Subject: Driverless tow tractor for our factory tow trains

Hello,

We supply complete tow-train systems to builders of assembly lines, who fit them into their own plants. We build the trailers and buy the tractors. We now need a driverless battery tractor and expect to take 300 a year. The price should be about €35,000 each.

It must pull 5,000 kg of trailers at 2.0 m/s on level concrete, and take the same train up a 5% ramp. With the power off it must hold the train there. It needs at least 90 minutes of steady towing between charges.

Aisles and doors limit it to 1,850 mm long, 1,150 mm wide and 1,550 mm high, sensors included. The outer turning radius may be 1,450 mm at most. Goods lifts limit its mass to 1,200 kg. Door rails call for 60 mm of clearance under its lowest point.

Our drawbars sit 290, 345 or 400 mm above the floor, depending on the trailer. Their eyes are 35 mm thick and take a 25 mm pin. The charging stations stand on the tractor's right and give 24 V at up to 200 A. Their two sprung contacts are centred 505 and 575 mm above the floor. Some sites will charge by hand instead.

It works indoors and under loading canopies, from -5 to 40 °C, with splashing water to IPX4. People walk in the same aisles, so it must meet ISO 3691-4. It has to find its way without wires or rails in the floor. An operator also needs to drive it by hand while walking beside it.

If it dies in an aisle, one person with ordinary tools must be able to release its brake and straighten its steering, so that it can be pushed away.

How it is built, and by whom, is up to you.

Regards,
Purchasing, tow-train systems

**Design reasoning**

## What 5 t on a ramp asks

I take a tractor of 1,000 kg and a rolling resistance of 2%.

- Level: 6,000 × 9.81 × 0.02 = 1,180 N. On a 190 mm wheel radius that is 224 N m.
- 5% ramp: 6,000 × 9.81 × 0.07 = 4,120 N, or 783 N m.
- Holding on the ramp: 6,000 × 9.81 × 0.05 × 0.19 = 559 N m.

Grip matters as much as torque. With two thirds of the weight on the rear wheels, they carry 6,540 N. The drawbar's 3,430 N, pulling 290 mm up over a 910 mm wheelbase, adds 1,090 N. The tyres then need a friction coefficient of 4,120 / 7,630 = 0.54, which dry concrete gives. At 700 kg they would need 0.69, so the weight is useful and the lift's limit caps it.

## Layout: which wheels pull, which steer

| Option | Result at the brief's limits |
|---|---|
| Driven and steered front wheel | Keeps 3,270 - 1,090 = 2,180 N on the ramp and would need a coefficient of 1.9. Fails. |
| Two wheel motors steering by speed difference | A drawbar 30° off line, 405 mm behind the axle, asks 950 N more of one wheel: 1,830 + 950 = 2,780 N against half the peak pull, 2,335 N. Fails at this motor size. |
| Two front wheels turning 45° | Outer radius at least 1,660 mm. Fails. |
| **Driven rear axle, one steered front wheel** | Chosen |

The front wheel turns 78° each way. The turning centre is then 910 / tan 78° = 193 mm off the centre line, and the nose's corner sweeps about 1,280 mm. Going on to 90° would gain only 50 mm.

The battery (264 × 640 × 340) lies across, between the axles. Lengthwise it would add 376 mm and bring the tractor to about 2,025 mm.

## A frame that is also the ballast

A thin sheet frame would need loose ballast, with trays and fixings. Two 40 mm side plates, each about 150 kg by estimate, are frame and ballast at once. The price aim decides this: they are cut from flat plate and need no pattern. Cross plates of 8 to 20 mm tie them together.

## Traction and brake

A bought 24 V, 3.5 kW motor gives 13 N m rated and 36 N m peak. One gear stage of 25.9:1 on a 17-tooth module 2 pinion would need a wheel 880 mm across, so there are two: 24:108 and 17:98. The final wheel is 200 mm over its teeth, and its case ends 71 mm above the floor.

| Axis | Needed | Available |
|---|---|---|
| Traction, level | 224 N m | 13 × 25.9 × 0.95 = 320 N m rated |
| Traction, ramp | 783 N m | 36 × 25.9 × 0.95 = 887 N m peak; differential 900 N m |
| Parking brake | 559 N m | 32 × 25.9 = 830 N m |
| Steering at standstill | 0.8 × 3,270 N × about 0.03 m = 78 N m | 200 N m rated, 450 N m peak |

Each half shaft carries up to 443 N m. Its 26.5 mm neck sees 16 × 443,000 / (π × 26.5³) = 121 N/mm² in shear. Doubled for the splines' notch that is 242, under the 375 N/mm² or so at which quenched and tempered 42CrMo4 yields in shear; the rated torque's 44, doubled likewise, is well under its fatigue limit of about 200. Double-row taper bearings carry the hubs. The axle sits in rubber bushes, and a level link 264 mm above it takes the reaction: 887 / 0.264 = 3.4 kN.

## Steering without a cable on the fork

A 400 W servo drives through 40:1 and 18:90 gears. The fork hangs from a crossed roller ring. The ring's seat and the gearbox's pilot are cut in one set-up, on a plate that is never welded, so the mesh keeps its backlash. The encoder stands on the fixed plate and reads a spindle on the fork.

## Three drawbar heights, one pin

Four 12 mm plates make three jaws with 43 mm gaps, centred at 290, 345 and 400 mm. One 25 mm pin drops through all of them. At a 4,500 N pull it sees 4,500 × 55 / 4 / 1,534 = 40 N/mm² in bending. A spring latch holds it down.

## Seeing people, and stopping

Safety scanners under both front corners and the tail look out 113 to 139 mm above the floor. Lidars on the nose and on two gantry ears navigate; the ears reach past the flanks. Four depth cameras look for obstacles above the scan planes. There are three emergency stops, and a radio pendant for driving by hand.

The belly pan hides a strip beside each rear tyre from the front scanners. These stand 320.3 mm off the centre line; the pan's corner lies 39.7 mm further out and 303 mm behind them. At the tyre's rear end, 1,163 mm behind them, they see only what is more than 320.3 + 39.7 / 303 × 1,163 = 473 mm out. The tyre ends at 422 mm, so a foot in the 51 mm between could be run over in a tight turn. A rail on each flank therefore reaches out to 480 mm, 150 to 200 mm above the floor and so above the scan planes. A leg beside the tyre then stands where the scanners see it.

A normal stop is a watched motor ramp, then torque off and brake on. Reverse is held to 0.3 m/s.

## Materials and processes at 300 a year

| Pieces | Material | Process and what it asks |
|---|---|---|
| Side plates | S355, 40 mm | Plasma cut, drilled; flat outlines |
| Flat cross plates, fork, hitch | S355 | Laser cut, welded |
| Rear deck, shoulders, doors, gantry, lids, flank rails | S235 | Laser cut, mostly bent; clinch nuts where too thin to tap |
| Nose, rear box, belly pan | DC01 | Laser cut, bent; the nose's recess is pressed |
| Axle case halves | Ductile iron | Sand cast with 1.5° draft; one casting shape serves both |
| Traction gears | 16MnCr5 | Hobbed, case hardened, bores or seats ground |
| Half shafts, hubs | 42CrMo4 | Turned, seats and bores ground |
| Battery slides | Acetal | Laser cut, ramp milled |
| Button wells | ABS | Moulded with draft |

Motors, brake, differential, bearings, wheels, battery, sensors and controllers are bought.

## Cables and heat

Traction power runs in 50 mm² leads. The motor's phases and the battery's return pass low through slit rubber seals in the bulkheads; the positive lead goes over the front bulkhead. Most signals run higher, through ducts from the rear box. The electronics there give off about 125 W. Two fans move 36 m³/h, so the air warms by 125 / (0.012 × 1,005) = 10 K.

## Assembly, service and recovery

The chassis is welded and coated first. Axle and steering are built on the bench and bolted in from below. Each flank rail goes on after its rear wheel, with two screws, and comes off before it. Then come hitch, battery, gantry, rear box, sensors and covers. The battery slides in through the left door. With the left rail and wheel, a hatch and the brake's release lever off, brake and encoder come out through a 204 mm hole.

To move a dead tractor, a screw from the gate on the tow plate latches the brake lever off. A hex key in the servo's tail winds the steering: five turns for 9°.

## Check against the brief

| Target | Verdict |
|---|---|
| 5,000 kg at 2.0 m/s | Met on torque and gearing: 320 N m against 224; 2.0 m/s at 2,600 rpm; whether a wet floor allows that speed depends on the stop without power, still to be measured |
| 5% ramp | Met on torque, 887 against 783 N m, or 793 at the estimated 1,080 kg; motor heating, speed and wet grip to be tested; at 2.5 times the rated torque the heating hangs on the ramp's length, which the buyer must still give |
| Hold on the ramp | Met on brake torque; nose down, the tyres need about 0.55, so wet ramps are to be tested, and stay closed to the train until it holds there and stops within the scanners' fields |
| 90 minutes | To be tested; 270 Ah at about 130 A gives 2 hours |
| 1,850 × 1,150 × 1,550 mm | Met: about 1,650 × 1,010 × 1,390 |
| Radius 1,450 mm | Met: about 1,280 |
| 1,200 kg | Estimated at 1,080; to be weighed |
| 60 mm clearance | Met with new tyres: 71, at the axle case; they must be changed before wear and load take 11 mm off their radius |
| Drawbars | Met: all three heights, 43 mm gaps for 35 mm eyes |
| Charging | Met: right-flank contacts at 505 and 575 mm, rated 24 V 200 A; a hand socket behind the left door |
| -5 to 40 °C, IPX4 | Not met yet: LiFePO4 cells mustn't be charged below 0 °C, so the battery needs a heater, which isn't in the model yet; the rest to be tested |
| ISO 3691-4 | Not met yet: the stop without power is still to be measured, and the scanners' fields set beyond it; the rest to be tested |
| Navigation without floor guides | To be tested |
| Driving by hand | Met: radio pendant |
| Recovery by one person | Provided for; push force to be tested |
| €35,000 | Not costed; served by flat-cut plate, one case casting and bought drives |

I see two weak spots, and both stay open. If all power fails at speed, the spring brake acts at once and the tyres may skid. That stop must be measured with 5,000 kg in tow, on a wet floor and down the dry ramp, and the scanners' fields must reach beyond it, or the speed there must come down. The model that follows has neither such fields nor a lower speed yet; this stop holds up its release. Peak drive torque is only 13 N m below the differential's rating, and that rests on an assumed efficiency of 95%: without losses it is 36 × 25.9 = 932 N m. The inverter must cap the motor at 900 / 25.9 = 34.7 N m, and at 33 N m in braking, where losses add, or the differential must be stronger. Neither is in the model so far.

design.py (build123d, millimetres) builds the pieces and their assembly, and ends with product, the parts list, where each made piece names the folder of its shop programs. Its other words: bodies: what moves as one, the first standing still; joins: how the copies of a body hold; joints: a tree, each at 0 in the pose drawn; stops: copies that meet at the end of a range; couples: gears, screws, belts and cables; followers: pushed along until they touch; rolls: how it runs on the floor; springs: their two ends; cables: drawn only; order: each copy with the way it comes from, and how far; show: about six seconds of the product at work; along: threaded on before the wire is fixed; bends: pressed aside as the other moves; carries: the load of its use; yearly: how many are made in a year; spec: the ratings, loads, sizes and flows of such a product; drives: what moves each axis; unit: two parts of one bought reducer or screw. Part 1 of 6:

FILE: design.py
"""Driverless 5 t tow tractor. +x points to the tail, the left flank lies at -y, the origin is on the floor under the rear axle."""

import math
from functools import cache

from build123d import *


# ---------------------------------------------------------------- sizes

# Side plates: they are the frame and the ballast at once
HALF_WIDTH, SIDE_T = 430, 40
INNER = HALF_WIDTH - SIDE_T
SILL_Z, DECK_Z, TAIL_X, TAIL_BEVEL, TAIL_Z = 148, 590, 330, 100, 133
PILLAR_TOP_X, PILLAR_FOOT_X = -156, 182
WINDOW = [(-298, 888, 25), (-298, 675, 25), (-212, DECK_Z, 25), (100, DECK_Z, 25), (-183, 922, 25)]
ARCH = [(-197, 345), (85, 420), (238, 268)]
ARCH_HOLES = [(-215, 163), (-207, 352), (88, 433), (252, 272), (256, 160)]
FLANK_RAIL_AT, FLANK_RAIL_H, FLANK_RAIL_T, FLANK_RAIL_PITCH = (5, 175), 50, 6, 538
FLANK_RAIL = [(295, FLANK_RAIL_T), (235, FLANK_RAIL_T), (185, 50)]  # half its outer face; the front scanners see all that is more than 43 off the flank
LIFT_HOLE, SENSOR_HOLE = (-298, 925), (-667, 857)
OVAL_AT, OVAL, OVAL_PITCH, OVAL_T = (-102, 544), (270, 54), 170, 1.5
DOOR_X, DOOR_Z, DOOR_R, DOOR_T, DOOR_GAP = (-662, -334), (168, 838), 25, 3, 3
PADDLE_AT, PADDLE, PADDLE_PAN, PADDLE_PITCH = (-498, 762), (100, 130), (72, 104, 24), (87, 80)
HINGE_X, HINGE_Y, HINGE_Z, HINGE_PIN = DOOR_X[0] + 34, HALF_WIDTH - 8, (260, 740), 5  # the door's front edge swings 2 clear of the jamb
HINGE_SHIM, HINGE_FOOT, HINGE_THREAD = 2, (16, 50, (-70, -40)), 13  # shims of 0.5 to 4 set the door's gap to the jamb as it was cut
DOOR_SWING, STOP_T, STOP_REACH, JAMB_STOP_Z, DOOR_SEAL = 90, 8, 11, 230, (4, 2.5)  # the seal as it is before the door squeezes it
BOLT_THROW, BOLT_CATCH, BOLT_BEVEL, BOLT_TAIL, BOLT_Z, BOLT_SPRING = 10, 7, (8, 11), 30, (-53, -41), (0.8, 8, 32)  # the spring is 45 long when free and gives 6 to 11 N
PADDLE_PIVOT, PADDLE_ARM, PADDLE_NOSE = (44, -4), 42, 2.5
BOLT_TIP, PADDLE_SWING = DOOR_Z[1] - PADDLE_AT[1] + BOLT_CATCH, round(math.degrees(math.asin(BOLT_THROW / PADDLE_ARM)), 2)
SHOE_AT, SHOE_BODY, SHOE_PITCH, SHOE_POLES = (-800, 540), (90, 140), 170, 70  # charging contacts in the right flank

# Cross members
FLOOR_T, FRONT_WALL_T, REAR_WALL_T, DECK_T, TOW_T, CHEEK_T, LINER_T, BACK_T = 12, 8, 8, 8, 20, 25, 3, 8
FLOOR_Z, FLOOR_END = DOOR_Z[0], -277
FRONT_WALL_X, REAR_WALL_X = DOOR_X[0] - FRONT_WALL_T, DOOR_X[1]
CHEEK_Y, ACCESS_D, ACCESS_HATCH, ACCESS_T, ACCESS_HOLES, LINER_X = 267, 204, (220, 130), 3, [(-65, -95), (-116, 0), (-65, 95)], 120
DUCT_Y, DUCT_Z, DUCT_D, LEG_HOLE_Z, SLOT_Z, SEAL_T, SEAL_RIM, TRIM = 200, 710, 84, 900, 555, 3, 8, (600, 10, 2)
FRONT_SLOTS, REAR_SLOT = [(110, SLOT_Z, 380, 40), (-220, SLOT_Z, 160, 40)], (40, SLOT_Z, 380, 40)
RETURN_Y, PHASE_Y, SCANNER_Y, SIGNAL_Y, WINDING_Y, CHARGE_Y, AXLE_SIGNAL_Y = 270, (130, 85, 40), 250, (-165, -190, -215), (-20, -14), (160, 190), (-134, -122, -88)
SPEED_Y, TORQUE_OFF_Y, DECK_HOLE_X, TAIL_SCANNER_Y = 10, (222, -275), -775, 180
DUCT_LANES = [(y, z) for z in (0, 11, -11, 22, -22) for y in (0, 11, -11, 22, -22)][:20]
SKID_T, SKID_Y, SKID_Z, SKID_SLOT = 3, 360, (112, 79), (20, 28, 200, 14)  # so narrow that the front scanners see along the rear tyres
TOW_TOP = DECK_Z + 4 - TAIL_BEVEL - DECK_T / math.sqrt(2)

# Nose: it leans back, and its sizes run back, across and up from the middle of its lower edge
NOSE_X, NOSE_Z, NOSE_LEAN, NOSE_H, NOSE_SEAM = -1209, 178, 5, 756, 676
FLAT_Y, HOOD_Y, NOSE_DEPTH, SKIN_T = 232, 290, 85, 2
RECESS, RECESS_R, RECESS_DEPTH, RECESS_SLOPE, RECESS_RIM, RECESS_T = ((130, 85), (188, 560)), 45, 8, 55, 16, 1.5
GRILLE_AT, GRILLE, GRILLE_PITCH = (125, 632), (106, 50), 6
POCKET_Z, POCKET_Y, POCKET_H, POCKET_FLARE, POCKET_SCREW_Y = (107, 321, 535), 264, 41, 33, 278
NOSE_LIDAR_Z, NOSE_LIDAR_X = 718, 41
CORNER_T, CORNER_X, CORNER_Y, CORNER_ANGLE, CORNER_LIP, CORNER_FLANGE_Y = 5, 88, 308, 38, 13, 255
COVER, COVER_T = [(20, 127), (178, 127), (178, 522), (20, 478)], 2
COVER_HOLES, COVER_SLOT = [(35, 143), (163, 143), (163, 503), (35, 467)], (103, 467, 100, 15, 15.5)
COVER_R, COVER_GASKET = 16, (2, 1.7)  # the gasket free and squeezed
LIDAR_NECK, LIDAR_GASKET_T, LIDAR_GASKET_R = 54, 5, 5  # the lid squeezes the gasket to 3
LIDAR_GASKET = [(-38, NOSE_SEAM - NOSE_LIDAR_Z - 12), (38, NOSE_SEAM - NOSE_LIDAR_Z - 12), (38, 33), (-38, 33)]
SCANNER_SLOTS, SCANNER_AT, SCANNER_IN = [(115, 50, 56, 13), (117, 15, 115, 29)], 125, 82
GUARD, GUARD_Z = (125, 54, 20), 95
SCANNER_LIFT, SCANNER_WINDOW, SCANNER_SLOT, JACK_PITCH, HANGER_T, POST_X, POST = 4, 20, 6, 48, 8, -92, (100, 20)
SCANNER_Z = GUARD_Z + GUARD[2] + SCANNER_LIFT  # the whole window, 119 to 139 above the floor, lies under the skirt's lowest point at 142
TAIL_SCANNER, SHELF = (TAIL_X - TOW_T - 44, 0, TAIL_Z - SCANNER_WINDOW), (160, 120, 20)  # it looks out under tow plate and side plates
CAMERA_FOOT, CAMERA_PIVOT, CAMERA_Y, CAMERA_LUG, CAMERA_SPACER, CAMERA_PITCH, ARM_T, BRACKET_T = (84, 587), (-1046, 777), 382, 14, 25, 35, 5, 3
CAMERA_CABLE_HOLES = [(86, 678), (88, 641)]

# Lids and shoulders: their sizes run up the slope, across, and out of the lid's top
LID_SLOPE, LID_LENGTH, LID_DROP, LID_TAIL, LID_RETURN = 15, 712, 79, 771, 32
LID_SEAM, TONGUE, SEAM_GAP = 440, (162, 140, 32), 1.5
SCREEN_X, SCREEN, SCREEN_BODY, SCREEN_PITCH = 220, (240, 314, 8), (214, 284, 34), (200, 300)
WELL_X, WELL_Y, WELL, WELL_DEPTH, WELL_PITCH = 226, 194, (218, 56), 9, 67
HANDLE_X, HANDLE_DOWN, HANDLE, HANDLE_HOLE = (134, 618), 43, (110, 44), (98, 34)
STUD_X, STUD_Y, LID_GAP = (115, 200, 490, 720), 267, 5.5  # each lid's handles lie between its studs
GASKET_X, GASKET_Y, GASKET, SILL_GASKET_H, SEAM_SEAL = (80, 765), 279, (8, 6.5, 1.5), 8, (1.9, 3)  # as they are before the lids squeeze them
SHOULDER_T, SHOULDER_Y, RIDGE, SHOULDER_FOLD = 3, 250, ((122, 358), (790, 326)), 45
STOP_AT, STOP_PITCH, STOP_PLATE_T = (142, -56), 84, 2
SHOULDER_BUTTONS, SHOULDER_SLOT = [(391, -65), (483, -68), (576, -71)], (697, -82, 116, 6, -53)
BACKING, BACKING_T, BACKING_NOTCH = (128, 16), 2, (32, 5)
BACK_AT, BACK_SLOPE, BACK_LENGTH = (-372, 1061), 30, 255
PANEL_HOLE = 22.3  # IEC 60947-5-1 button hole

# Gantry
LEG_Y, LEG_T, LEG_FRONT, LEG_REAR, FOOT_T = (237, 297), 2.5, (-30, 1200, 43), (-110, 1020, 48), 12
FOOT_X, FOOT_PITCH = 182, (84, 88)
BEAM_T, BEAM_TOP, BEAM_UNDER, BEAM_FRONT, BEAM_REAR = 2.5, (1198, 12.7), (1136, 15.3), (-87, 12.2), (62, 8)
HATCH_AT, HATCH, HATCH_SWEEP, HATCH_PITCH, HATCH_T = (30, -222), (340, 92), 10, (155, 74), 1.5
STRIP_AT, STRIP, STRIP_RISE, STRIP_PITCH = (223, 1221), (272, 18), 13.5, 292
EAR_AT, EAR_TOE, EAR_T = (3, -417), 15, 5
EAR = [(0, 1248), (128, 1257), (128, 1299), (180, 1388, 12), (55, 1381, 12), (0, 1291)]
EAR_LIDAR, EAR_GLAND, GLAND_PITCH, GLAND_T = (90, 1337), (88, 1273), 60, 2
YOKE_AT, YOKE_DROP, YOKE_PITCH, YOKE_TILT, YOKE_W = (34, -385), 22, 50, 45, 14
YOKE_H = YOKE_DROP + 9
YOKE = [(32, 0), (32, 5), (17, 5, 3), (17, YOKE_H), (7.1, YOKE_H), (7.1, 8, 3)]
HOLDER_X, HOLDER_Y, HOLDER_Z, HOLDER_T = (-236, -170), 399, (1008, 1070), 4
PENDANT_AT, PENDANT_TILT, PENDANT_GRIP, PENDANT_DISPLAY = (-116, -358, 1040), 5, (44, 38, 14), (44, (68, 92))
PENDANT_CHEEK, PENDANT_SEAM = 20, 46
CLIP_PITCH, CLIP_H, CLIP_T, CLIP_SQUEEZE, CLIP_HOOK = 52, 28, 1, 0.5, 40

# Rear box
BOX_X, BOX_Y, BOX_TOP, BOX_T, BOX_SKIRT = (-285, 272), 375, 802, 2, 20
BOX_H = BOX_TOP - BOX_T - DECK_Z
SKIRT_GAP, LID_SCREW_DROP, LID_SCREW_Y, LID_PIN_SLOT, OUTLET_Y = 4, 12, 200, (9, 5), 295
FAN_AT, FAN, FAN_HOLE, BOX_HANDLE_AT, LID_HANDLE_AT = (-158, 721), 120, 92, (-22, 717), (-6, 160)
RAIL_X, RAIL_Z, RAIL_OUT, RAIL_D = 224, (608, 762), 34, 12
TRAY, TRAY_T, TRAY_LIFT, TRAY_PITCH, MOUNT_THREAD = (470, 680), 2, 15, (430, 640), 7
BOARD_PLUGS = {"supply": (-58, 54), "stop": (-24, 54), "brake": (12, 54), "contactor": (48, 54),
               **{name: (-57.5 + 23 * k, -52) for k, name in enumerate(("computer", "switch", "safety", "vehicle", "left fan", "right fan"))}}
BOARD, BOARD_PITCH, BOARD_AT, BOARD_LIFT = (160, 130, 1.6), (150, 120), (-110, 235), 8

# Rear wheels: 15 x 4.5-8 solid tyres on 3.00D-8 rims
TYRE_D, TYRE_W, TRACK, RIM_D, WHEEL_PCD = 380, 114, 730, 203, 140
AXLE_Z = TYRE_D / 2

# Drive axle
CASE_Y, CASE_ROOM, CASE_WALL, CASE_FACE, CASE_FLANGE, CASE_DRAFT = 110, 60, 12, 86, 18, 1.5
CASE_R, CASE_PAD_R, CASE_RIM, CASE_STOCK = (114, 104), (72, 93), 10, 3
SPOT_D, SPOT_DEPTH, CASE_THREAD, LAY_RELIEF, DOWEL_D, DOWEL_SLOT = 14, 2, 15, (42, 1.5), 8, 9
CASE_HOLES, CASE_DOWEL, DRAIN_X = [(-88, 88), (0, 124), (150, 118), (262, 104), (324, 32)], (75, 121), -88
CASE_RIMLINE = [(-119, 30), (-100, 97), (-1, 139), (153, 132), (270, 117), (338, 36)]
FIRST_M, FIRST_Z, FINAL_M, FINAL_Z = 1.5, (24, 108), 2, (17, 98)
FIRST_W, FINAL_W, FINAL_AT, FINAL_BORE, FINAL_PCD, BACKLASH = 24, 40, -32, 116, 136, 0.06
LAY_X = FINAL_M * sum(FINAL_Z) / 2
MOTOR_X = LAY_X + FIRST_M * sum(FIRST_Z) / 2
RATIO = FIRST_Z[1] / FIRST_Z[0] * FINAL_Z[1] / FINAL_Z[0]
OIL_PLUGS = [(MOTOR_X, 0), (DRAIN_X, 0), (98, 55)]  # filler with breather, drain, level: 2.8 l of SAE 80W-90 stand 283 above the floor, over the lay wheel's rim and the 6205s' lowest balls
MOTOR_PINION_W, LAY_PINION_W, LAY_COLLAR = FIRST_W + 2, FINAL_W + 4, 32
DIFF_AT, DIFF_GAP, SPLINE_M, SPLINE_Z, SPLINE_L, SPLINE_RUNOUT = 12, 14, 1.25, 24, 30, 55
DIFF_BEARING, LAY_BEARING, HUB_BEARING, FRONT_BEARING = (45, 75, 20), (25, 52, 15), (40, 74, 40), (25, 47, 15)
LAY_SEAT, MOTOR_SHAFT, HUB_SEAT, SEAL_D, GRIP, LAY_GRIP, HUB_GRIP, SHIM_T = 28, 19, 38, 46, 0.02, 0.04, 0.03, 1
TUBE_D, TUBE_BORE, TUBE_FLANGE, TUBE_PCD, TUBE_END, BUSH_D, BUSH_SQUEEZE, CLIP_GROOVE = 90, 50, (140, 14), 116, 319, 110, 1.2, 2.65
HUB_Y, HUB_FLANGE, HUB_PILOT, HUB_L, SHAFT_END = 312, (170, 21, 38), 94, 40, 374
HUB_WASHER, HUB_RECESS = (25, 60, 8), 66  # DIN 6340
HUB_THREAD, THREAD_RELIEF, SEAL_LAND, SEAL_DEPTH, BUSH_COLLAR = (24, 1.5), (HUB_L - 1, HUB_L + 3), 16, 12, (TUBE_D + 8, TUBE_END - CHEEK_Y - CHEEK_T - 5)
PULLER_THREAD = (10, 16)
MOTOR_L, MOTOR_FLANGE, MOTOR_SPIGOT, MOTOR_PCD = 190, (148, 14), 130, 165  # IEC flange FF165, cut square
BRAKE_L, BRAKE_PCD, ENCODER_PITCH, ENCODER_H, ENCODER_SHAFT = 52, 132, 72, 38, 11.98
RELEASE_AT, RELEASE_BOSS, RELEASE_SWING, RELEASE_D, RELEASE_THREAD, RELEASE_SOCKET, TOMMY_HOLE = 23, 98, 8, 14, (10, 15), (6, 13), 5.5
RELEASE_L = TAIL_X - 4 - RELEASE_BOSS  # the lever ends inside the tow plate
RELEASE_SIDE_ROOM, RELEASE_RISE_ROOM, RELEASE_SLOT_R = 4, 8, 6  # the lever moves with the axle in its rubber bushes
GATE_PLATE, GATE_T, GATE_HOLES, GATE_SLOT, GATE_CATCH, BRAKE_SWITCH = (112, 68), 3, [(-44, 0), (44, 0), (0, -25)], 7, 12, (0, 86, 10)
HUB_KEY, LAY_KEY, MOTOR_KEY, PINION_KEY = (10, 8, 32, 5), (8, 7, 20, 4), (6, 6, 20, 3.5), (6, 6, 28, 3.5)  # DIN 6885: width, height, length, depth in the shaft
ENCODER_KEY, ENCODER_KEY_AT = (4, 4, 16, 2.5), ENCODER_H - 10
KEY_IN_HUB, HUB_KEY_AT, LAY_KEY_BACK = {4: 1.8, 6: 2.8, 8: 3.3, 10: 3.3}, 19, 13
SHAFT_STARTS = (DIFF_GAP - CASE_Y - DIFF_AT, DIFF_GAP + CASE_Y + DIFF_AT)
LAY_SEAT_END, LAY_WHEEL_AT, PINION_END = CASE_ROOM + LAY_BEARING[2] + 0.2, 2 + FIRST_W - CASE_ROOM, CASE_ROOM - CASE_FACE - 4 - FIRST_W
MOTOR_GLANDS, SPEED_SOCKET = [(100, 0, z) for z in (60, 95, 130)], (0, 84, 179)
CAP_SCREW_X, CAP_EAR = (-106, -80, 80, 106), 30
STAY_AT, STAY_L, STAY_W, STAY_T, STAY_BUSH, STAY_GRIP, STAY_THREAD = 264, 265, 70, 20, (12, 40, 36), 0.08, 17

# Steering, with a 3.50-5 solid tyre
WHEELBASE, FRONT_D, FRONT_W, LOCK = 910, 300, 88, 78
FRONT_SPAN, SLEEVE_D = 40, 32
FORK_Y, FORK_T, CROWN_Z, CROWN_T, PIN_D, PIN_HEAD, PIN_THREAD = 52, 15, 312, 20, 25, (40, 10, 32), (20, 2.5)
STEER_M, STEER_Z, STEER_W, STEER_BACKLASH, GEAR_H, PLANETARY = 3, (18, 90), 24, 0.15, 27, 40
STEER_BORE, STEER_PINION_W, SPINDLE_STEP, SPINDLE_SPIGOT, SPINDLE_PITCH, SPINDLE_THREAD = 30, STEER_W + 2, 61, (8, 10), 19, 12
SPINDLE_SEAL, SPINDLE_HOLE, WELL_DRAINS, WELL_DRAIN_D = (12, 22, 7), 15, (120, -209), 9
SLEW, SLEW_PCD, SLEW_SINK = (115, 240, 28), (139, 217), 8.6  # crossed roller ring RU178X
STEER_PLATE_X, STEER_PLATE_W, STEER_PLATE_T, SLEW_PILOT, SLEW_SEAT, SLEW_RELIEF = (-228, 140), 270, 20, SLEW[0] - 0.04, (171, 3), (250, 5)
STEER_DECK_T, DECK_OPENING, DECK_SPOTS = 15, ((-215, 100), 176), [(x, y) for x in (-200, -95, 112) for y in (-112, 112)]
NIP_X, NIP_Y, NIP_DROP, NIP_T = (-202, -123, -103), 75, (57, 19), 2
GEAR_Z = CROWN_Z + CROWN_T
STEER_DECK_Z = GEAR_Z + STEER_W + SLEW[2] - SLEW_SEAT[1] + STEER_PLATE_T
PINION_X, PINION_H, PIN_GRIP = -STEER_M * sum(STEER_Z) / 2, 48, 2 * (FORK_Y + FORK_T)
PINION_DROP, SPINDLE_H = GEAR_Z - 1 - STEER_DECK_Z, STEER_DECK_Z + ENCODER_H - GEAR_Z
STOP_LUG_AT = (-35.5, 165)  # as for a lock of 90 degrees; the fork meets them 3 degrees past its lock
GEARBOX_PILOT, GEARBOX_PCD, GEARBOX_SHAFT, GEARBOX_H, SERVO_PCD, SERVO_L = 80, 100, 22, 125, 70, 150

# Hitch
HITCH_Z, JAW_T, JAW_END, HITCH_T, PIN_X, HITCH_PIN_D = (290, 345, 400), 12, 440, 20, 405, 25
JAW_PITCH = HITCH_Z[1] - HITCH_Z[0]
JAW_Z = [HITCH_Z[0] + (k - 0.5) * JAW_PITCH - JAW_T / 2 for k in range(4)]
HITCH_TOP = JAW_Z[-1] + JAW_T
PIN_DROP, PIN_GRIP_Z, PIN_COLLAR, PIN_HANDLE = HITCH_TOP - JAW_Z[0] + 14, 48, (34, 4), (10, 100)

# Battery and electrics (length, width, height, sockets in each row, and where each unit stands on its plate)
BATTERY, BATTERY_X, BATTERY_PITCH, BATTERY_FOOT = (264, 640, 340), -482, (200, 670), (224, 696, 6)
SLIDE_Y, SLIDE_W, SLIDE_T, SLIDE_RAMP, SLIDE_SCREW_Y, SLIDE_SPACER, SLIDE_SLOT, SINK = (-420, 360), 32, 6, (30, 5), (-372, -300), 16, (22, 16.5), (14.4, 0.5)
GUIDE_T, GUIDE_PLAY, GUIDE_LEAD = 15, 2, (10, 48)
DRIVE_PLATE, DRIVE_PLATE_Z = (490, 240, 8), 705
ON_TRAY = {"Computer": (170, 230, 66, [4], 110, -205), "Safety controller": (110, 150, 60, [10, 9], -100, -245), "Ethernet switch": (100, 170, 44, [11], -100, -58),
           "Vehicle controller": (110, 150, 40, [7, 6], 130, 10), "Radio": (70, 100, 30, [2], 150, 162), "Inertial unit": (50, 50, 24, [1], 10, 90), "Converter": (90, 90, 44, [2], 120, 282),
           "Pendant receiver": (80, 80, 30, [3], -120, 103)}
ON_DRIVE_PLATE = {"Traction inverter": (170, 212, 70, [7, 2], -15, -120), "Steering drive": (110, 130, 44, [5], 45, 145), "Contactor": (70, 64, 70, [3], -70, 65),
                  "Main fuse": (40, 70, 30, [2], -70, 170), "Steering fuse": (40, 36, 26, [2], 45, 33)}

PITCH = {3: 0.5, 4: 0.7, 5: 0.8, 6: 1, 8: 1.25, 10: 1.5, 12: 1.75, 14: 2, 16: 2}
CLEAR = {3: 3.4, 4: 4.5, 5: 5.5, 6: 6.6, 8: 9, 10: 11, 12: 13.5, 14: 15.5, 16: 17.5}
CLINCH_HOLE, STANDOFF_HOLE = 5.4, 4.2  # self-clinching nut M4 and standoff M3
CUT = Mode.SUBTRACT
ON, UNDER = (Align.CENTER, Align.CENTER, Align.MIN), (Align.CENTER, Align.CENTER, Align.MAX)
UP, DOWN, LEFT, RIGHT, AHEAD, ASTERN = (0, 0, 1), (0, 0, -1), (0, -1, 0), (0, 1, 0), (-1, 0, 0), (1, 0, 0)
FLIP = Rot(180, 0, 0)


# ---------------------------------------------------------------- drawing aids

def sin(angle):
    return math.sin(math.radians(angle))


def cos(angle):
    return math.cos(math.radians(angle))


def tan(angle):
    return math.tan(math.radians(angle))


def facing(at, way, along=None):
    """A place whose z points that way."""
    return Plane(at, x_dir=along, z_dir=way).location


def across(place):
    """The same place on the other side of the tractor."""
    plane = Plane(place)
    return facing(*[Vector(v.X, -v.Y, v.Z) for v in (plane.origin, plane.z_dir, plane.x_dir)])


def both(*places):
    return [*places, *map(across, places)]


def spots(frame, points, z=0):
    return [frame * Pos(x, y, z) for x, y in points]


def grid(x, y):
    return [(i * x / 2, j * y / 2) for i in (-1, 1) for j in (-1, 1)]


def pair(y, x=0):
    return [(x, -y / 2), (x, y / 2)]


def ring(d, count, start=0):
    return [(d / 2 * cos(start + 360 * k / count), d / 2 * sin(start + 360 * k / count)) for k in range(count)]


def each(frames, places):
    return [frame * place for frame in frames for place in places]


def within(frame, plane):
    """A plane in the coordinates of a frame."""
    return Plane(frame.inverse() * plane.location)


def meet(a, b, c):
    """The point that three planes share."""
    p, q, r = a.z_dir, b.z_dir, c.z_dir
    return (q.cross(r) * p.dot(a.origin) + r.cross(p) * q.dot(b.origin) + p.cross(q) * r.dot(c.origin)) / p.dot(q.cross(r))


def bounded(plane, *edges):
    """The corners of a facet that other planes bound in turn."""
    return [meet(plane, a, b) for a, b in zip(edges, [*edges[1:], edges[0]])]


def at_x(x):
    return Plane.YZ.offset(x)


def at_y(y):
    return Plane.XZ.offset(-y)


def at_z(z):
    return Plane.XY.offset(z)


def other(plane):
    return Plane(across(plane.location))


def face_through(points, radii):
    """A flat face through points in space, with corner radii."""
    runs = []
    for k, (p, r) in enumerate(zip(points, radii)):
        a, b = (points[k - 1] - p).normalized(), (points[(k + 1) % len(points)] - p).normalized()
        half = a.get_angle(b) / 2
        runs.append((p + a * (r / tan(half)), p + (a + b).normalized() * (r / sin(half) - r), p + b * (r / tan(half))) if r else (p,))
    edges = []
    for run, then in zip(runs, runs[1:] + runs[:1]):
        edges += [Edge.make_three_point_arc(*run)] if len(run) > 1 else []
        edges += [Edge.make_line(run[-1], then[0])] if (run[-1] - then[0]).length > 1e-6 else []
    return Face(Wire(edges))


def outline(*corners, r=0):
    """A sketch face through (x, y) or (x, y, radius); r rounds the corners that name no radius."""
    if sum(a[0] * b[1] - a[1] * b[0] for a, b in zip(corners, corners[1:] + corners[:1])) < 0:
        corners = corners[::-1]
    return face_through([Vector(c[0], c[1]) for c in corners], [c[2] if len(c) > 2 else r for c in corners])


def flat(frame, points):
    """Points of a frame's plane as sketch corners."""
    return [tuple(Plane(frame).to_local_coords(p))[:2] for p in points]


def folded(t, inward, *panels, r=None):
    """Sheet t thick behind panels that are given by their corners, bent to the inside radius r wherever two share an edge. inward: the first panel's metal side."""
    r = r or t
    panels = [[Vector(p) for p in panel] for panel in panels]
    sides = lambda panel: list(zip(panel, panel[1:] + panel[:1]))
    normal = lambda panel: sum((a.cross(b) for a, b in sides(panel)), Vector()).normalized()
    if normal(panels[0]).dot(Vector(inward)) > 0:
        panels[0].reverse()
    bends = []
    for j in range(1, len(panels)):
        i, a, b, c, d = next((i, a, b, c, d) for i in range(j) for a, b in sides(panels[i]) for c, d in sides(panels[j])
                             if max((p - a).cross((b - a).normalized()).length for p in (c, d)) < 1e-4 and (a + b - c - d).length < (b - a).length + (d - c).length - 1)
        if (b - a).dot(d - c) > 0:
            panels[j].reverse()
        bends.append((i, j, a, (b - a).normalized()))
    normals, knees = [normal(panel) for panel in panels], []
    for i, j, a, axis in bends:
        ways = normals[i].cross(axis), axis.cross(normals[j])
        convex = ways[1].dot(normals[i]) < 0
        radius = r + t * convex
        back = radius * tan(normals[i].get_angle(normals[j]) / 2)
        for k, way in zip((i, j), ways):
            kept = []
            for p, q in sides(panels[k]):
                u, v = (p - a).dot(way) - back, (q - a).dot(way) - back
                kept += [p] * (u >= 0) + ([p + (q - p) * (u / (u - v))] if u * v < 0 else [])
            panels[k] = kept
        knees.append((ways, back, radius, -1 if convex else 1))
    solids = [Solid.extrude(face_through(panel, [0] * len(panel)), n * -t) for panel, n in zip(panels, normals)]
    for (i, j, a, axis), (ways, back, radius, hand) in zip(bends, knees):
        spans = [[(p - a).dot(axis) for p in panels[k] if abs((p - a).dot(way) - back) < 1e-4] for k, way in zip((i, j), ways)]
        start, end = max(map(min, spans)), min(map(max, spans))
        centre = a + axis * start + ways[0] * back + normals[i] * (hand * radius)
        rays = [n * -hand for n in (normals[i], (normals[i] + normals[j]).normalized(), normals[j])]
        inner, outer = ([centre + ray * size for ray in rays] for size in (r, r + t))
        section = Wire([Edge.make_three_point_arc(*inner), Edge.make_line(inner[2], outer[2]), Edge.make_three_point_arc(*outer[::-1]), Edge.make_line(outer[0], inner[0])])
        solids.append(Solid.extrude(Face(section), axis * (end - start)))
    return solids[0].fuse(*solids[1:], tol=1e-5)


def strip(path, y0, y1):
    """Panels of one width along a path of (x, z)."""
    return [[(a[0], y0, a[1]), (b[0], y0, b[1]), (b[0], y1, b[1]), (a[0], y1, a[1])] for a, b in zip(path, path[1:])]


def turned(*rows):
    """The half section through (diameter, z), to be revolved about z."""
    return Plane.XZ * outline(*[(row[0] / 2, *row[1:]) for row in rows])


def rod(d, z0, z1, at=(0, 0), mode=Mode.ADD):
    with Locations((*at, z0)):
        Cylinder(d / 2, z1 - z0, align=ON, mode=mode)


def block(x, y, z, r=0, mode=Mode.ADD):
    """A block between limits; a single number is a centred size. r rounds its upright edges."""
    (x0, x1), (y0, y1), (z0, z1) = [v if isinstance(v, tuple) else (-v / 2, v / 2) for v in (x, y, z)]
    extrude(at_z(z0) * outline((x0, y0), (x1, y0), (x1, y1), (x0, y1), r=r), z1 - z0, dir=UP, mode=mode)


def drill(places, d, depth, frame=Location(), start=0):
    """Holes under places that are given outside the piece's frame."""
    with Locations(*[frame.inverse() * place * Pos(0, 0, -start) for place in places]):
        Cylinder(d / 2, depth - start, align=UNDER, mode=CUT)


def clinch(host, t, frame):
    drill(CLINCHED[host], CLINCH_HOLE, t, frame)


def tap(places, d, depth, frame=Location(), start=0):
    """Blind threads, drilled three pitches deeper."""
    drill(places, d, depth, frame, start)
    drill(places, round(d - PITCH[d], 1), depth + 3 * PITCH[d], frame, start)


def hub_keyway(d, key, z0, z1):
    block((0, d / 2 + KEY_IN_HUB[key[0]]), key[0], (z0, z1), mode=CUT)


def slot(x, y, length, width, angle=0, mode=CUT):
    with Locations((x, y)):
        SlotOverall(length, width, rotation=angle, mode=mode)


def keyway(d, width, depth, z, length):
    """A DIN 6885 A keyway on the +x side of a shaft."""
    extrude(Plane((d / 2 - depth, 0, z), x_dir=UP, z_dir=ASTERN) * outline(*[grid(length, width)[k] for k in (0, 1, 3, 2)], r=width / 2), depth + 1, dir=ASTERN, mode=CUT)


@cache
def teeth(module, count, backlash=BACKLASH):
    """The outline of a 20 degree involute gear, with a tooth on +x."""
    pitch = module * count / 2
    base, tip, root = pitch * cos(20), pitch + module, pitch - 1.275 * module
    involute = lambda r: math.tan(a := math.acos(min(base / r, 1))) - a
    half = lambda r: (math.pi * module / 2 - backlash) / (2 * pitch) + involute(pitch) - involute(r)
    point = lambda r, angle: Vector(r * math.cos(angle), r * math.sin(angle))
    foot, step, edges = max(base, pitch - 0.85 * module), 2 * math.pi / count, []
    flank = (foot, (foot + tip) / 2, tip)
    for at in (k * step for k in range(count)):
        edges += [Edge.make_three_point_arc(*[point(r, at - half(r)) for r in flank]),
                  Edge.make_three_point_arc(*[point(tip, at + way * half(tip)) for way in (-1, 0, 1)]),
                  Edge.make_three_point_arc(*[point(r, at + half(r)) for r in flank[::-1]]),
                  Edge.make_three_point_arc(point(foot, at + half(foot)), point(root, at + step / 2), point(foot, at + step - half(foot)))]
    return Face(Wire(edges))


# ---------------------------------------------------------------- frames and facets; handed ones are the left side's

NOSE = Pos(NOSE_X, 0, NOSE_Z) * Rot(0, NOSE_LEAN, 0)
LID = Pos((NOSE * Pos(0, 0, NOSE_H)).position) * Rot(0, -LID_SLOPE, 0)
BACK = Pos(BACK_AT[0], 0, BACK_AT[1]) * Rot(0, BACK_SLOPE, 0)
FLANK = at_y(-HALF_WIDTH).location
NOSE_FRONT = NOSE * facing((0, 0, 0), AHEAD, LEFT)
NOSE_CHAMFER = NOSE * facing((0, -FLAT_Y, 0), (FLAT_Y - HOOD_Y, -NOSE_DEPTH, 0), (NOSE_DEPTH, FLAT_Y - HOOD_Y, 0))
NOSE_EDGE = NOSE_SEAM, meet(within(NOSE, Plane(NOSE_CHAMFER)), at_y(-HOOD_Y), within(NOSE, Plane(LID).offset(-LID_DROP))).Z - SEAM_GAP
CORNER = NOSE * facing((CORNER_X, -CORNER_Y, 0), (-sin(CORNER_ANGLE), -cos(CORNER_ANGLE), 0), (cos(CORNER_ANGLE), -sin(CORNER_ANGLE), 0))
CORNER_W = (HALF_WIDTH - CORNER_Y) / sin(CORNER_ANGLE)
LID_CHAMFER = LID * facing((0, -FLAT_Y, 0), (0, -LID_DROP, HOOD_Y - FLAT_Y), ASTERN)
LEDGE = LID * Pos(0, 0, -LID_DROP - LID_GAP)
RIDGE_WAY = (RIDGE[1][0] - RIDGE[0][0], RIDGE[0][1] - RIDGE[1][1], 0)
SHOULDER = LEDGE * facing((RIDGE[0][0], -RIDGE[0][1], 0), UP, RIDGE_WAY) * Rot(SHOULDER_FOLD, 0, 0)

TOP = facing((0, 0, BEAM_TOP[0]), (0, sin(BEAM_TOP[1]), cos(BEAM_TOP[1])), ASTERN)
UNDERSIDE = facing((0, 0, BEAM_UNDER[0]), (0, sin(BEAM_UNDER[1]), cos(BEAM_UNDER[1])), ASTERN)
BROW = facing((BEAM_FRONT[0], 0, 0), (-cos(BEAM_FRONT[1]), -sin(BEAM_FRONT[1]), 0), (sin(BEAM_FRONT[1]), -cos(BEAM_FRONT[1]), 0))
NAPE = facing((BEAM_REAR[0], 0, 0), (cos(BEAM_REAR[1]), sin(BEAM_REAR[1]), 0))
EAR_FACE = facing((*EAR_AT, 0), (-sin(EAR_TOE), -cos(EAR_TOE), 0), (cos(EAR_TOE), -sin(EAR_TOE), 0))
SHIN = facing((LEG_FRONT[0], 0, LEG_FRONT[1]), (-sin(LEG_FRONT[2]), 0, cos(LEG_FRONT[2])))
CALF = facing((LEG_REAR[0], 0, LEG_REAR[1]), (sin(LEG_REAR[2]), 0, -cos(LEG_REAR[2])))
LEG_MID = sum(LEG_Y) / 2

AXLE = facing((0, CASE_Y, AXLE_Z), RIGHT, UP)
HALVES = [AXLE * FLIP, AXLE]
OUTWARD = [facing((0, 0, AXLE_Z), LEFT, UP), facing((0, 0, AXLE_Z), RIGHT, UP)]
LAY = AXLE * Pos(LAY_X, 0, 0)
MOTOR = HALVES[0] * Pos(MOTOR_X, 0, CASE_FACE)
ROTOR = MOTOR * Rot(0, 0, 180 / FIRST_Z[0])
BRAKE = MOTOR * Pos(0, 0, MOTOR_L)
RELEASE = BRAKE * Pos(0, 0, RELEASE_AT)
STAY = AXLE * Pos(STAY_AT, 0, CASE_FACE)
HUBS = [side * Pos(0, 0, HUB_Y) for side in OUTWARD]
STEER = Pos(-WHEELBASE, 0, 0)
STEER_DECK = STEER * Pos(0, 0, STEER_DECK_Z)
GEARBOX = STEER_DECK * Pos(PINION_X, 0)
NIP = STEER_DECK * Pos(0, 0, -STEER_PLATE_T)
PINION = STEER * Pos(PINION_X, 0, GEAR_Z - 1) * Rot(0, 0, 180 / STEER_Z[0])
SPINDLES = [facing((-WHEELBASE, 0, FRONT_D / 2), way, UP) for way in (LEFT, RIGHT)]

# ---------------------------------------------------------------- where fittings and screws sit; a screw's place is the face under its head

LIDAR_HOLES, PADDLE_HOLES, LATCH_HOLES = spots(FLIP, grid(36, 48)), spots(Pos(0, 0, 2), grid(*PADDLE_PITCH)), spots(Pos(0, 0, 16), pair(30, -26))
HINGE_SEAT = facing((DOOR_X[0] + HINGE_SHIM - HINGE_X, 0, sum(HINGE_FOOT[2]) / 2), AHEAD, UP)
HINGE_HOLES = spots(HINGE_SEAT, pair(36))
OVALS = both(FLANK * Pos(*OVAL_AT))
OVAL_SCREWS = each(OVALS, spots(Pos(0, 0, OVAL_T), [(-OVAL_PITCH / 2, 0), (OVAL_PITCH / 2, 0)]))
FLANK_RAILS = both(FLANK * Pos(*FLANK_RAIL_AT))
FLANK_RAIL_SCREWS = each(FLANK_RAILS, spots(Pos(0, 0, FLANK_RAIL_T), [(-FLANK_RAIL_PITCH / 2, 0), (FLANK_RAIL_PITCH / 2, 0)]))
PADDLES = [FLANK * Pos(*PADDLE_AT), across(FLANK * Pos(*PADDLE_AT)) * Rot(0, 0, 180)]
BOLT_SPRINGS = each(PADDLES, [facing((0, BOLT_TAIL - BOLT_SPRING[2], sum(BOLT_Z) / 2), RIGHT)])
PADDLE_SCREWS = each(PADDLES, PADDLE_HOLES)
HINGES = both(*[facing((HINGE_X, -HINGE_Y, z), LEFT, ASTERN) for z in HINGE_Z])
HINGE_SCREWS = each(HINGES, [hole * Pos(0, 0, HINGE_SHIM + FRONT_WALL_T) for hole in HINGE_HOLES])
LATCH = Pos(PIN_X - PIN_COLLAR[0] / 2 - 2, 0, HITCH_TOP)
LATCH_SCREWS = each([LATCH], LATCH_HOLES)

COVER_AT = CORNER * Pos(0, 0, COVER_GASKET[1])
COVER_SCREWS = both(*spots(COVER_AT, COVER_HOLES, COVER_T))
POCKETS = [NOSE * Pos(CORNER_X - SKIN_T, side * POCKET_Y, z) * turn for side, turn in ((-1, Location()), (1, FLIP)) for z in POCKET_Z]
NOSE_SCREWS = each(POCKETS, [facing((0, POCKET_Y - POCKET_SCREW_Y, 0), AHEAD)])
LIDARS = [EAR_FACE * Pos(*EAR_LIDAR), across(EAR_FACE * Pos(*EAR_LIDAR)) * Rot(0, 0, 180), NOSE_FRONT * Pos(0, NOSE_LIDAR_Z, -NOSE_LIDAR_X)]
LIDAR_SCREWS = each(LIDARS[:2], [hole * Pos(0, 0, EAR_T) for hole in LIDAR_HOLES]) + each(LIDARS[2:], [hole * Pos(0, 0, BRACKET_T) for hole in LIDAR_HOLES])
SCANNERS = both(Pos(*tuple((CORNER * Pos(SCANNER_AT, 0, -SCANNER_IN)).position)[:2], SCANNER_Z) * Rot(0, 0, -90 - CORNER_ANGLE)) + [Pos(*TAIL_SCANNER)]
SCANNER_HOLES = [facing((-40, y, 60), AHEAD) for y in (-25, 25)]
SCANNER_SCREWS = each(SCANNERS, [hole * Pos(0, 0, HANGER_T) for hole in SCANNER_HOLES])
JACK_SCREWS = each(SCANNERS, [facing((-50, 0, 60 + z), AHEAD) for _, z in pair(JACK_PITCH)])
HANGER_H = STEER_DECK_Z - SCANNER_Z
SHELF_AT = Pos(TAIL_X - TOW_T, 0, TAIL_SCANNER[2] + HANGER_H)
HANGER_SCREWS = each(SCANNERS, [place * FLIP for place in spots(Pos(0, 0, HANGER_H - HANGER_T), pair(50, -72))])
GUARDS = each(SCANNERS, [Pos(0, 0, -SCANNER_LIFT)])
POSTS = each(GUARDS, [facing((POST_X - POST[1], 0, -GUARD[2]), ASTERN, RIGHT)])
POST_SCREWS = each(POSTS, [Pos(x, GUARD[2] / 2) * FLIP for x in (-30, 30)])
CAMERA_BASE, CAMERA_ARM_Y = CORNER * Pos(*CAMERA_FOOT), CAMERA_LUG / 2 + CAMERA_SPACER - CAMERA_Y
BRACKET_SCREWS = both(*spots(CAMERA_BASE, pair(14, 5), ARM_T))
YOKES = both(UNDERSIDE * Pos(*YOKE_AT) * FLIP)
YOKE_SCREWS = each(YOKES, spots(Pos(0, 0, 5), [(-YOKE_PITCH / 2, 0), (YOKE_PITCH / 2, 0)]))
CORNER_CAMERAS = [facing((CAMERA_PIVOT[0], side * CAMERA_Y, CAMERA_PIVOT[1]), (-cos(CAMERA_PITCH), 0, -sin(CAMERA_PITCH)), LEFT) for side in (-1, 1)]
GANTRY_CAMERAS = [facing((yoke * Pos(0, 0, YOKE_DROP)).position, (0, side * cos(YOKE_TILT), -sin(YOKE_TILT)), (side, 0, 0)) for side, yoke in zip((-1, 1), YOKES)]
CAMERAS = CORNER_CAMERAS + GANTRY_CAMERAS
PIVOT_SCREWS = each(YOKES, [facing((x * 17, 0, YOKE_DROP), (x, 0, 0)) for x in (-1, 1)])
ARM_SCREWS = both(facing((CAMERA_PIVOT[0], CAMERA_ARM_Y + ARM_T, CAMERA_PIVOT[1]), RIGHT))

SCREEN_AT = LID * Pos(SCREEN_X, 0, 0)
SCREEN_HOLES = spots(FLIP, grid(*SCREEN_PITCH))
SCREEN_SCREWS = each([SCREEN_AT], [hole * Pos(0, 0, SKIN_T) for hole in SCREEN_HOLES])
WELLS = spots(LID, pair(2 * WELL_Y, WELL_X), -SKIN_T)
WELL_HOLES = [(k * WELL_PITCH, 0) for k in (-1, 0, 1)]
WELL_BUTTONS = each(WELLS, spots(Pos(0, 0, SKIN_T - WELL_DEPTH), WELL_HOLES))
BACKINGS = both(SHOULDER * Pos(*SHOULDER_SLOT[:2], -SHOULDER_T) * Rot(0, 0, SHOULDER_SLOT[4]))
SIDE_BUTTONS = spots(SHOULDER, SHOULDER_BUTTONS)
STOP_PLATES = both(SHOULDER * Pos(*STOP_AT))
STOPS = each(STOP_PLATES, [Pos(0, 0, STOP_PLATE_T)])
STOP_SCREWS = each(STOPS, [Pos(-STOP_PITCH / 2, 0), Pos(STOP_PITCH / 2, 0)])
STUDS = both(*spots(LID, [(x, -STUD_Y) for x in STUD_X], -LID_DROP))
BOX_SIDE, BOX_BACK = at_y(-BOX_Y).location, at_x(BOX_X[1]).location
BOX_REAR = BOX_BACK * Pos(0, DECK_Z, -BOX_T)
HANDLES = [*both(LID_CHAMFER * Pos(HANDLE_X[0], -HANDLE_DOWN)), *both(LID_CHAMFER * Pos(HANDLE_X[1], -HANDLE_DOWN)),
           *both(BOX_SIDE * Pos(*BOX_HANDLE_AT)), *both(Pos(*LID_HANDLE_AT, BOX_TOP))]
FANS = both(BOX_SIDE * Pos(*FAN_AT))
RAILS = both(BOX_SIDE * Pos(RAIL_X, sum(RAIL_Z) / 2))
RAIL_HOLES = spots(FLIP, pair(RAIL_Z[1] - RAIL_Z[0]))
RAIL_SCREWS = each(RAILS, [hole * Pos(0, 0, BOX_T) for hole in RAIL_HOLES])
BOX_MID = sum(BOX_X) / 2
BOX_SCREWS = spots(Pos(BOX_MID, 0, DECK_Z + BOX_T), grid(380, 440))
LID_PINS = both(*spots(BOX_SIDE, [(x, BOX_TOP - LID_SCREW_DROP) for x in (BOX_X[0] + 25, BOX_X[1] - 25)]))
BOX_LID_SCREWS = each(LID_PINS, [Pos(0, 0, SKIRT_GAP + BOX_T)]) + spots(BOX_BACK, [(y, BOX_TOP - LID_SCREW_DROP) for y in (-LID_SCREW_Y, LID_SCREW_Y)], BOX_T)
ANTENNA, TAIL_STOP, *OUTLETS = spots(BOX_BACK, [(y, DUCT_Z) for y in (DUCT_Y, 0, -OUTLET_Y, OUTLET_Y)])
DUCTS = [facing((REAR_WALL_X, y, DUCT_Z), ASTERN, RIGHT) for y in (-DUCT_Y, DUCT_Y)]
TRAY_AT = Pos(BOX_MID, 0, DECK_Z + BOX_T + TRAY_LIFT + TRAY_T)
TRAY_MOUNTS = spots(TRAY_AT, grid(*TRAY_PITCH), -TRAY_T - TRAY_LIFT)
TRAY_SCREWS = spots(TRAY_AT, grid(*TRAY_PITCH))
BOARD_PLACE = TRAY_AT * Pos(*BOARD_AT, BOARD_LIFT)
BOARD_SCREWS = spots(BOARD_PLACE, grid(*BOARD_PITCH), BOARD[2])
PLATE_AT = facing((FRONT_WALL_X - DRIVE_PLATE[2], 0, DRIVE_PLATE_Z), AHEAD, DOWN)
PLATE_SCREWS = spots(PLATE_AT, grid(DRIVE_PLATE[1] - 24, DRIVE_PLATE[0] - 24))
UNITS = {name: (row, plate * Pos(*row[4:])) for plate, table in ((TRAY_AT, ON_TRAY), (PLATE_AT, ON_DRIVE_PLATE)) for name, row in table.items()}
TRAY_UNIT_SCREWS, PLATE_UNIT_SCREWS = ([screw for name in table for screw in spots(UNITS[name][1], pair(table[name][1] + 12), 3)] for table in (ON_TRAY, ON_DRIVE_PLATE))
BATTERY_AT = Pos(BATTERY_X, 0, FLOOR_Z + SLIDE_T)
BATTERY_SCREWS = spots(BATTERY_AT, grid(*BATTERY_PITCH), BATTERY_FOOT[2])
SLIDES = spots(BATTERY_AT, [(-BATTERY_PITCH[0] / 2, 0), (BATTERY_PITCH[0] / 2, 0)])
SLIDE_SCREWS = each(SLIDES, [Pos(0, y, -SINK[1]) for y in SLIDE_SCREW_Y])
SHOE = facing((SHOE_AT[0], INNER, SHOE_AT[1]), RIGHT, ASTERN)
SHOE_SCREWS = spots(SHOE * FLIP, pair(SHOE_PITCH), 6)

FEET = both(BACK * Pos(FOOT_X, -LEG_MID))
FOOT_SCREWS = each(FEET, [place * FLIP for place in spots(Pos(0, 0, -BACK_T), grid(*FOOT_PITCH))])
HATCHES = both(TOP * Pos(*HATCH_AT) * Rot(0, 0, HATCH_SWEEP - 90))
HATCH_HOLES = [(k * HATCH_PITCH[0], j * HATCH_PITCH[1] / 2) for k in (-1, 0, 1) for j in (-1, 1)]
HATCH_SCREWS = each(HATCHES, spots(Pos(0, 0, HATCH_T), HATCH_HOLES))
STRIPS = both(BROW * Pos(*STRIP_AT) * Rot(0, 0, STRIP_RISE))
STRIP_HOLES = [Pos(-STRIP_PITCH / 2, 0), Pos(STRIP_PITCH / 2, 0)]
STRIP_SCREWS = each(STRIPS, STRIP_HOLES)
GLANDS = both(EAR_FACE * Pos(*EAR_GLAND))
GLAND_SCREWS = each(GLANDS, [Pos(-GLAND_PITCH / 2, 0, GLAND_T), Pos(GLAND_PITCH / 2, 0, GLAND_T)])
LEG_MOUTH = meet(Plane(UNDERSIDE), at_y(-LEG_MID), Plane(SHIN).offset(-25))
YOKE_CABLE = UNDERSIDE * Pos(YOKE_AT[0] - 14, YOKE_AT[1] + 40)
GROMMETS = {  # hole, wall, bore, places; the holes pass the leads' plugs, M8 at the corners and M12 elsewhere
    "Corner grommet": (11, CORNER_T, 4, both(*spots(CORNER, CAMERA_CABLE_HOLES))), "Beam grommet": (16, BEAM_T, 4, both(YOKE_CABLE * FLIP)),
    "Gland grommet": (16, GLAND_T, 5, each(GLANDS, [Pos(0, 0, GLAND_T)])), "Foot grommet": (30, FOOT_T, 24, each(FEET, [FLIP])),
    "Bulkhead grommet": (30, REAR_WALL_T, 24, both(facing((REAR_WALL_X, -LEG_MID, LEG_HOLE_Z), AHEAD))),
    "Deck grommet": (20, STEER_DECK_T, 6, both(Pos(DECK_HOLE_X, -SCANNER_Y, STEER_DECK_Z + STEER_DECK_T)))}
PENDANT = Pos(*PENDANT_AT) * Rot(0, PENDANT_TILT, 0)
CLIP = facing((HOLDER_X[1] + HOLDER_T, *PENDANT_AT[1:]), ASTERN, RIGHT)
CLIP_SCREWS = spots(CLIP, [(-CLIP_PITCH / 2, 0), (CLIP_PITCH / 2, 0)], CLIP_T)

CASE_SPOTS = [(x, side * y) for x, y in CASE_HOLES for side in (-1, 1)]
CASE_SCREWS = spots(AXLE, CASE_SPOTS, CASE_FLANGE - SPOT_DEPTH)
TUBE_SCREWS = each(HALVES, spots(Pos(0, 0, CASE_FACE + TUBE_FLANGE[1]), ring(TUBE_PCD, 6, 30)))
MOTOR_SPOTS = [(MOTOR_X + x, y) for x, y in ring(MOTOR_PCD, 4, 45)]
MOTOR_SCREWS = spots(HALVES[0], MOTOR_SPOTS, CASE_FACE + MOTOR_FLANGE[1])
FINAL_SCREWS = spots(AXLE, ring(FINAL_PCD, 8), FINAL_AT + FINAL_W + 10)
BRAKE_SCREWS, RELEASE_HOLE = spots(BRAKE, ring(BRAKE_PCD, 3), BRAKE_L), facing((0, -RELEASE_BOSS, 0), LEFT)
ENCODERS = [BRAKE * Pos(0, 0, BRAKE_L), STEER_DECK]
ENCODER_HUBS = [ROTOR * Pos(0, 0, MOTOR_L + BRAKE_L), STEER_DECK]

ENCODER_SCREWS = each(ENCODERS, spots(Pos(0, 0, 3), pair(ENCODER_PITCH)))
WHEEL_BOLTS = each(HUBS, spots(Pos(0, 0, HUB_FLANGE[2] + 8), ring(WHEEL_PCD, 5, 36)))
CAP_SCREWS = both(*[facing((x, -CHEEK_Y - CHEEK_T / 2, AXLE_Z - CAP_EAR), DOWN) for x in CAP_SCREW_X])
ACCESS = each(OUTWARD, [Pos(MOTOR_X, 0, CHEEK_Y + CHEEK_T)])
ACCESS_SCREWS = each(ACCESS, spots(Pos(0, 0, ACCESS_T), ACCESS_HOLES))
GATE = at_x(TAIL_X).location * Pos(RELEASE.position.Y - TAIL_X * tan(RELEASE_SWING) / 2, RELEASE.position.Z)
GATE_SCREWS = spots(GATE, GATE_HOLES, GATE_T)
STAY_SCREWS = [STAY * Pos(0, 0, STAY_BUSH[2]), STAY * Pos(0, STAY_L) * FLIP]
SLEW_SPOTS, FORK_SPOTS = [ring(d, 12, 15) for d in SLEW_PCD], [ring(SLEW_PCD[0], 12)[k] for k in (0, 1, 5, 6, 7, 11)]
SLEW_AT = STEER * Pos(0, 0, GEAR_Z + STEER_W)
FORK_SCREWS = spots(STEER * Pos(0, 0, CROWN_Z) * FLIP, FORK_SPOTS)
SPINDLE_SCREWS = spots(STEER * Pos(0, 0, CROWN_Z) * FLIP, pair(SPINDLE_PITCH))
INNER_RING_SCREWS = spots(STEER_DECK, SLEW_SPOTS[0])
DECK_SCREWS = spots(STEER_DECK, DECK_SPOTS, STEER_DECK_T)
SLEW_SCREWS = spots(SLEW_AT, SLEW_SPOTS[1], SLEW[2] - SLEW_SINK)
NIP_SCREWS = spots(NIP * FLIP, pair(2 * NIP_Y + 28, -150), NIP_T)
GEARBOX_SCREWS = spots(GEARBOX, ring(GEARBOX_PCD, 4, 45), 8)
SERVO = GEARBOX * Pos(0, 0, GEARBOX_H)
SERVO_SCREWS = spots(SERVO, ring(SERVO_PCD, 4, 45), 6)
HUB_SCREW, INPUT_SCREW = facing((12.5, 0, ENCODER_H - 5), ASTERN), facing((13, 0, GEARBOX_H - 24), ASTERN)
PINION_SCREW = facing((-22, 0, 38), AHEAD)
HITCH_SCREWS = [facing((TAIL_X + HITCH_T, y, z), ASTERN) for y in (-80, 80) for z in HITCH_Z[::2]]
CLINCHED = {  # sheets too thin to tap, and the places of the nuts that are pressed into them
    **{host: [place * Pos(0, 0, -grip) * FLIP for place in places[k * len(places) // 2:(k + 1) * len(places) // 2]] for k in (0, 1) for host, places, grip in (
        (f"Door-{k + 1}", PADDLE_SCREWS, 2 + DOOR_T), (("Left shoulder-1", "Right shoulder-1")[k], STOP_SCREWS, STOP_PLATE_T + SHOULDER_T),
        (f"Beam floor-{k + 1}", YOKE_SCREWS, 5 + BEAM_T), (("Left beam-1", "Right beam-1")[k], HATCH_SCREWS, HATCH_T + BEAM_T))},
    **{host: [STUDS[k] * Pos(0, 0, SKIN_T) for k in studs] for host, studs in (("Front lid-1", (0, 1, 4, 5)), ("Rear lid-1", (2, 3, 6, 7)))},
    "Box lid-1": each(BOX_LID_SCREWS[:4], [Pos(0, 0, -BOX_T) * FLIP]), "Box rear-1": each(BOX_LID_SCREWS[4:], [Pos(0, 0, -2 * BOX_T) * FLIP]),
    "Electronics tray-1": each(TRAY_UNIT_SCREWS, [Pos(0, 0, -3 - TRAY_T) * FLIP])}


# ---------------------------------------------------------------- chassis

def grommet_holes(name, frame, count=None):
    hole, wall, _, places = GROMMETS[name]
    drill(places[:count], hole, wall, frame)
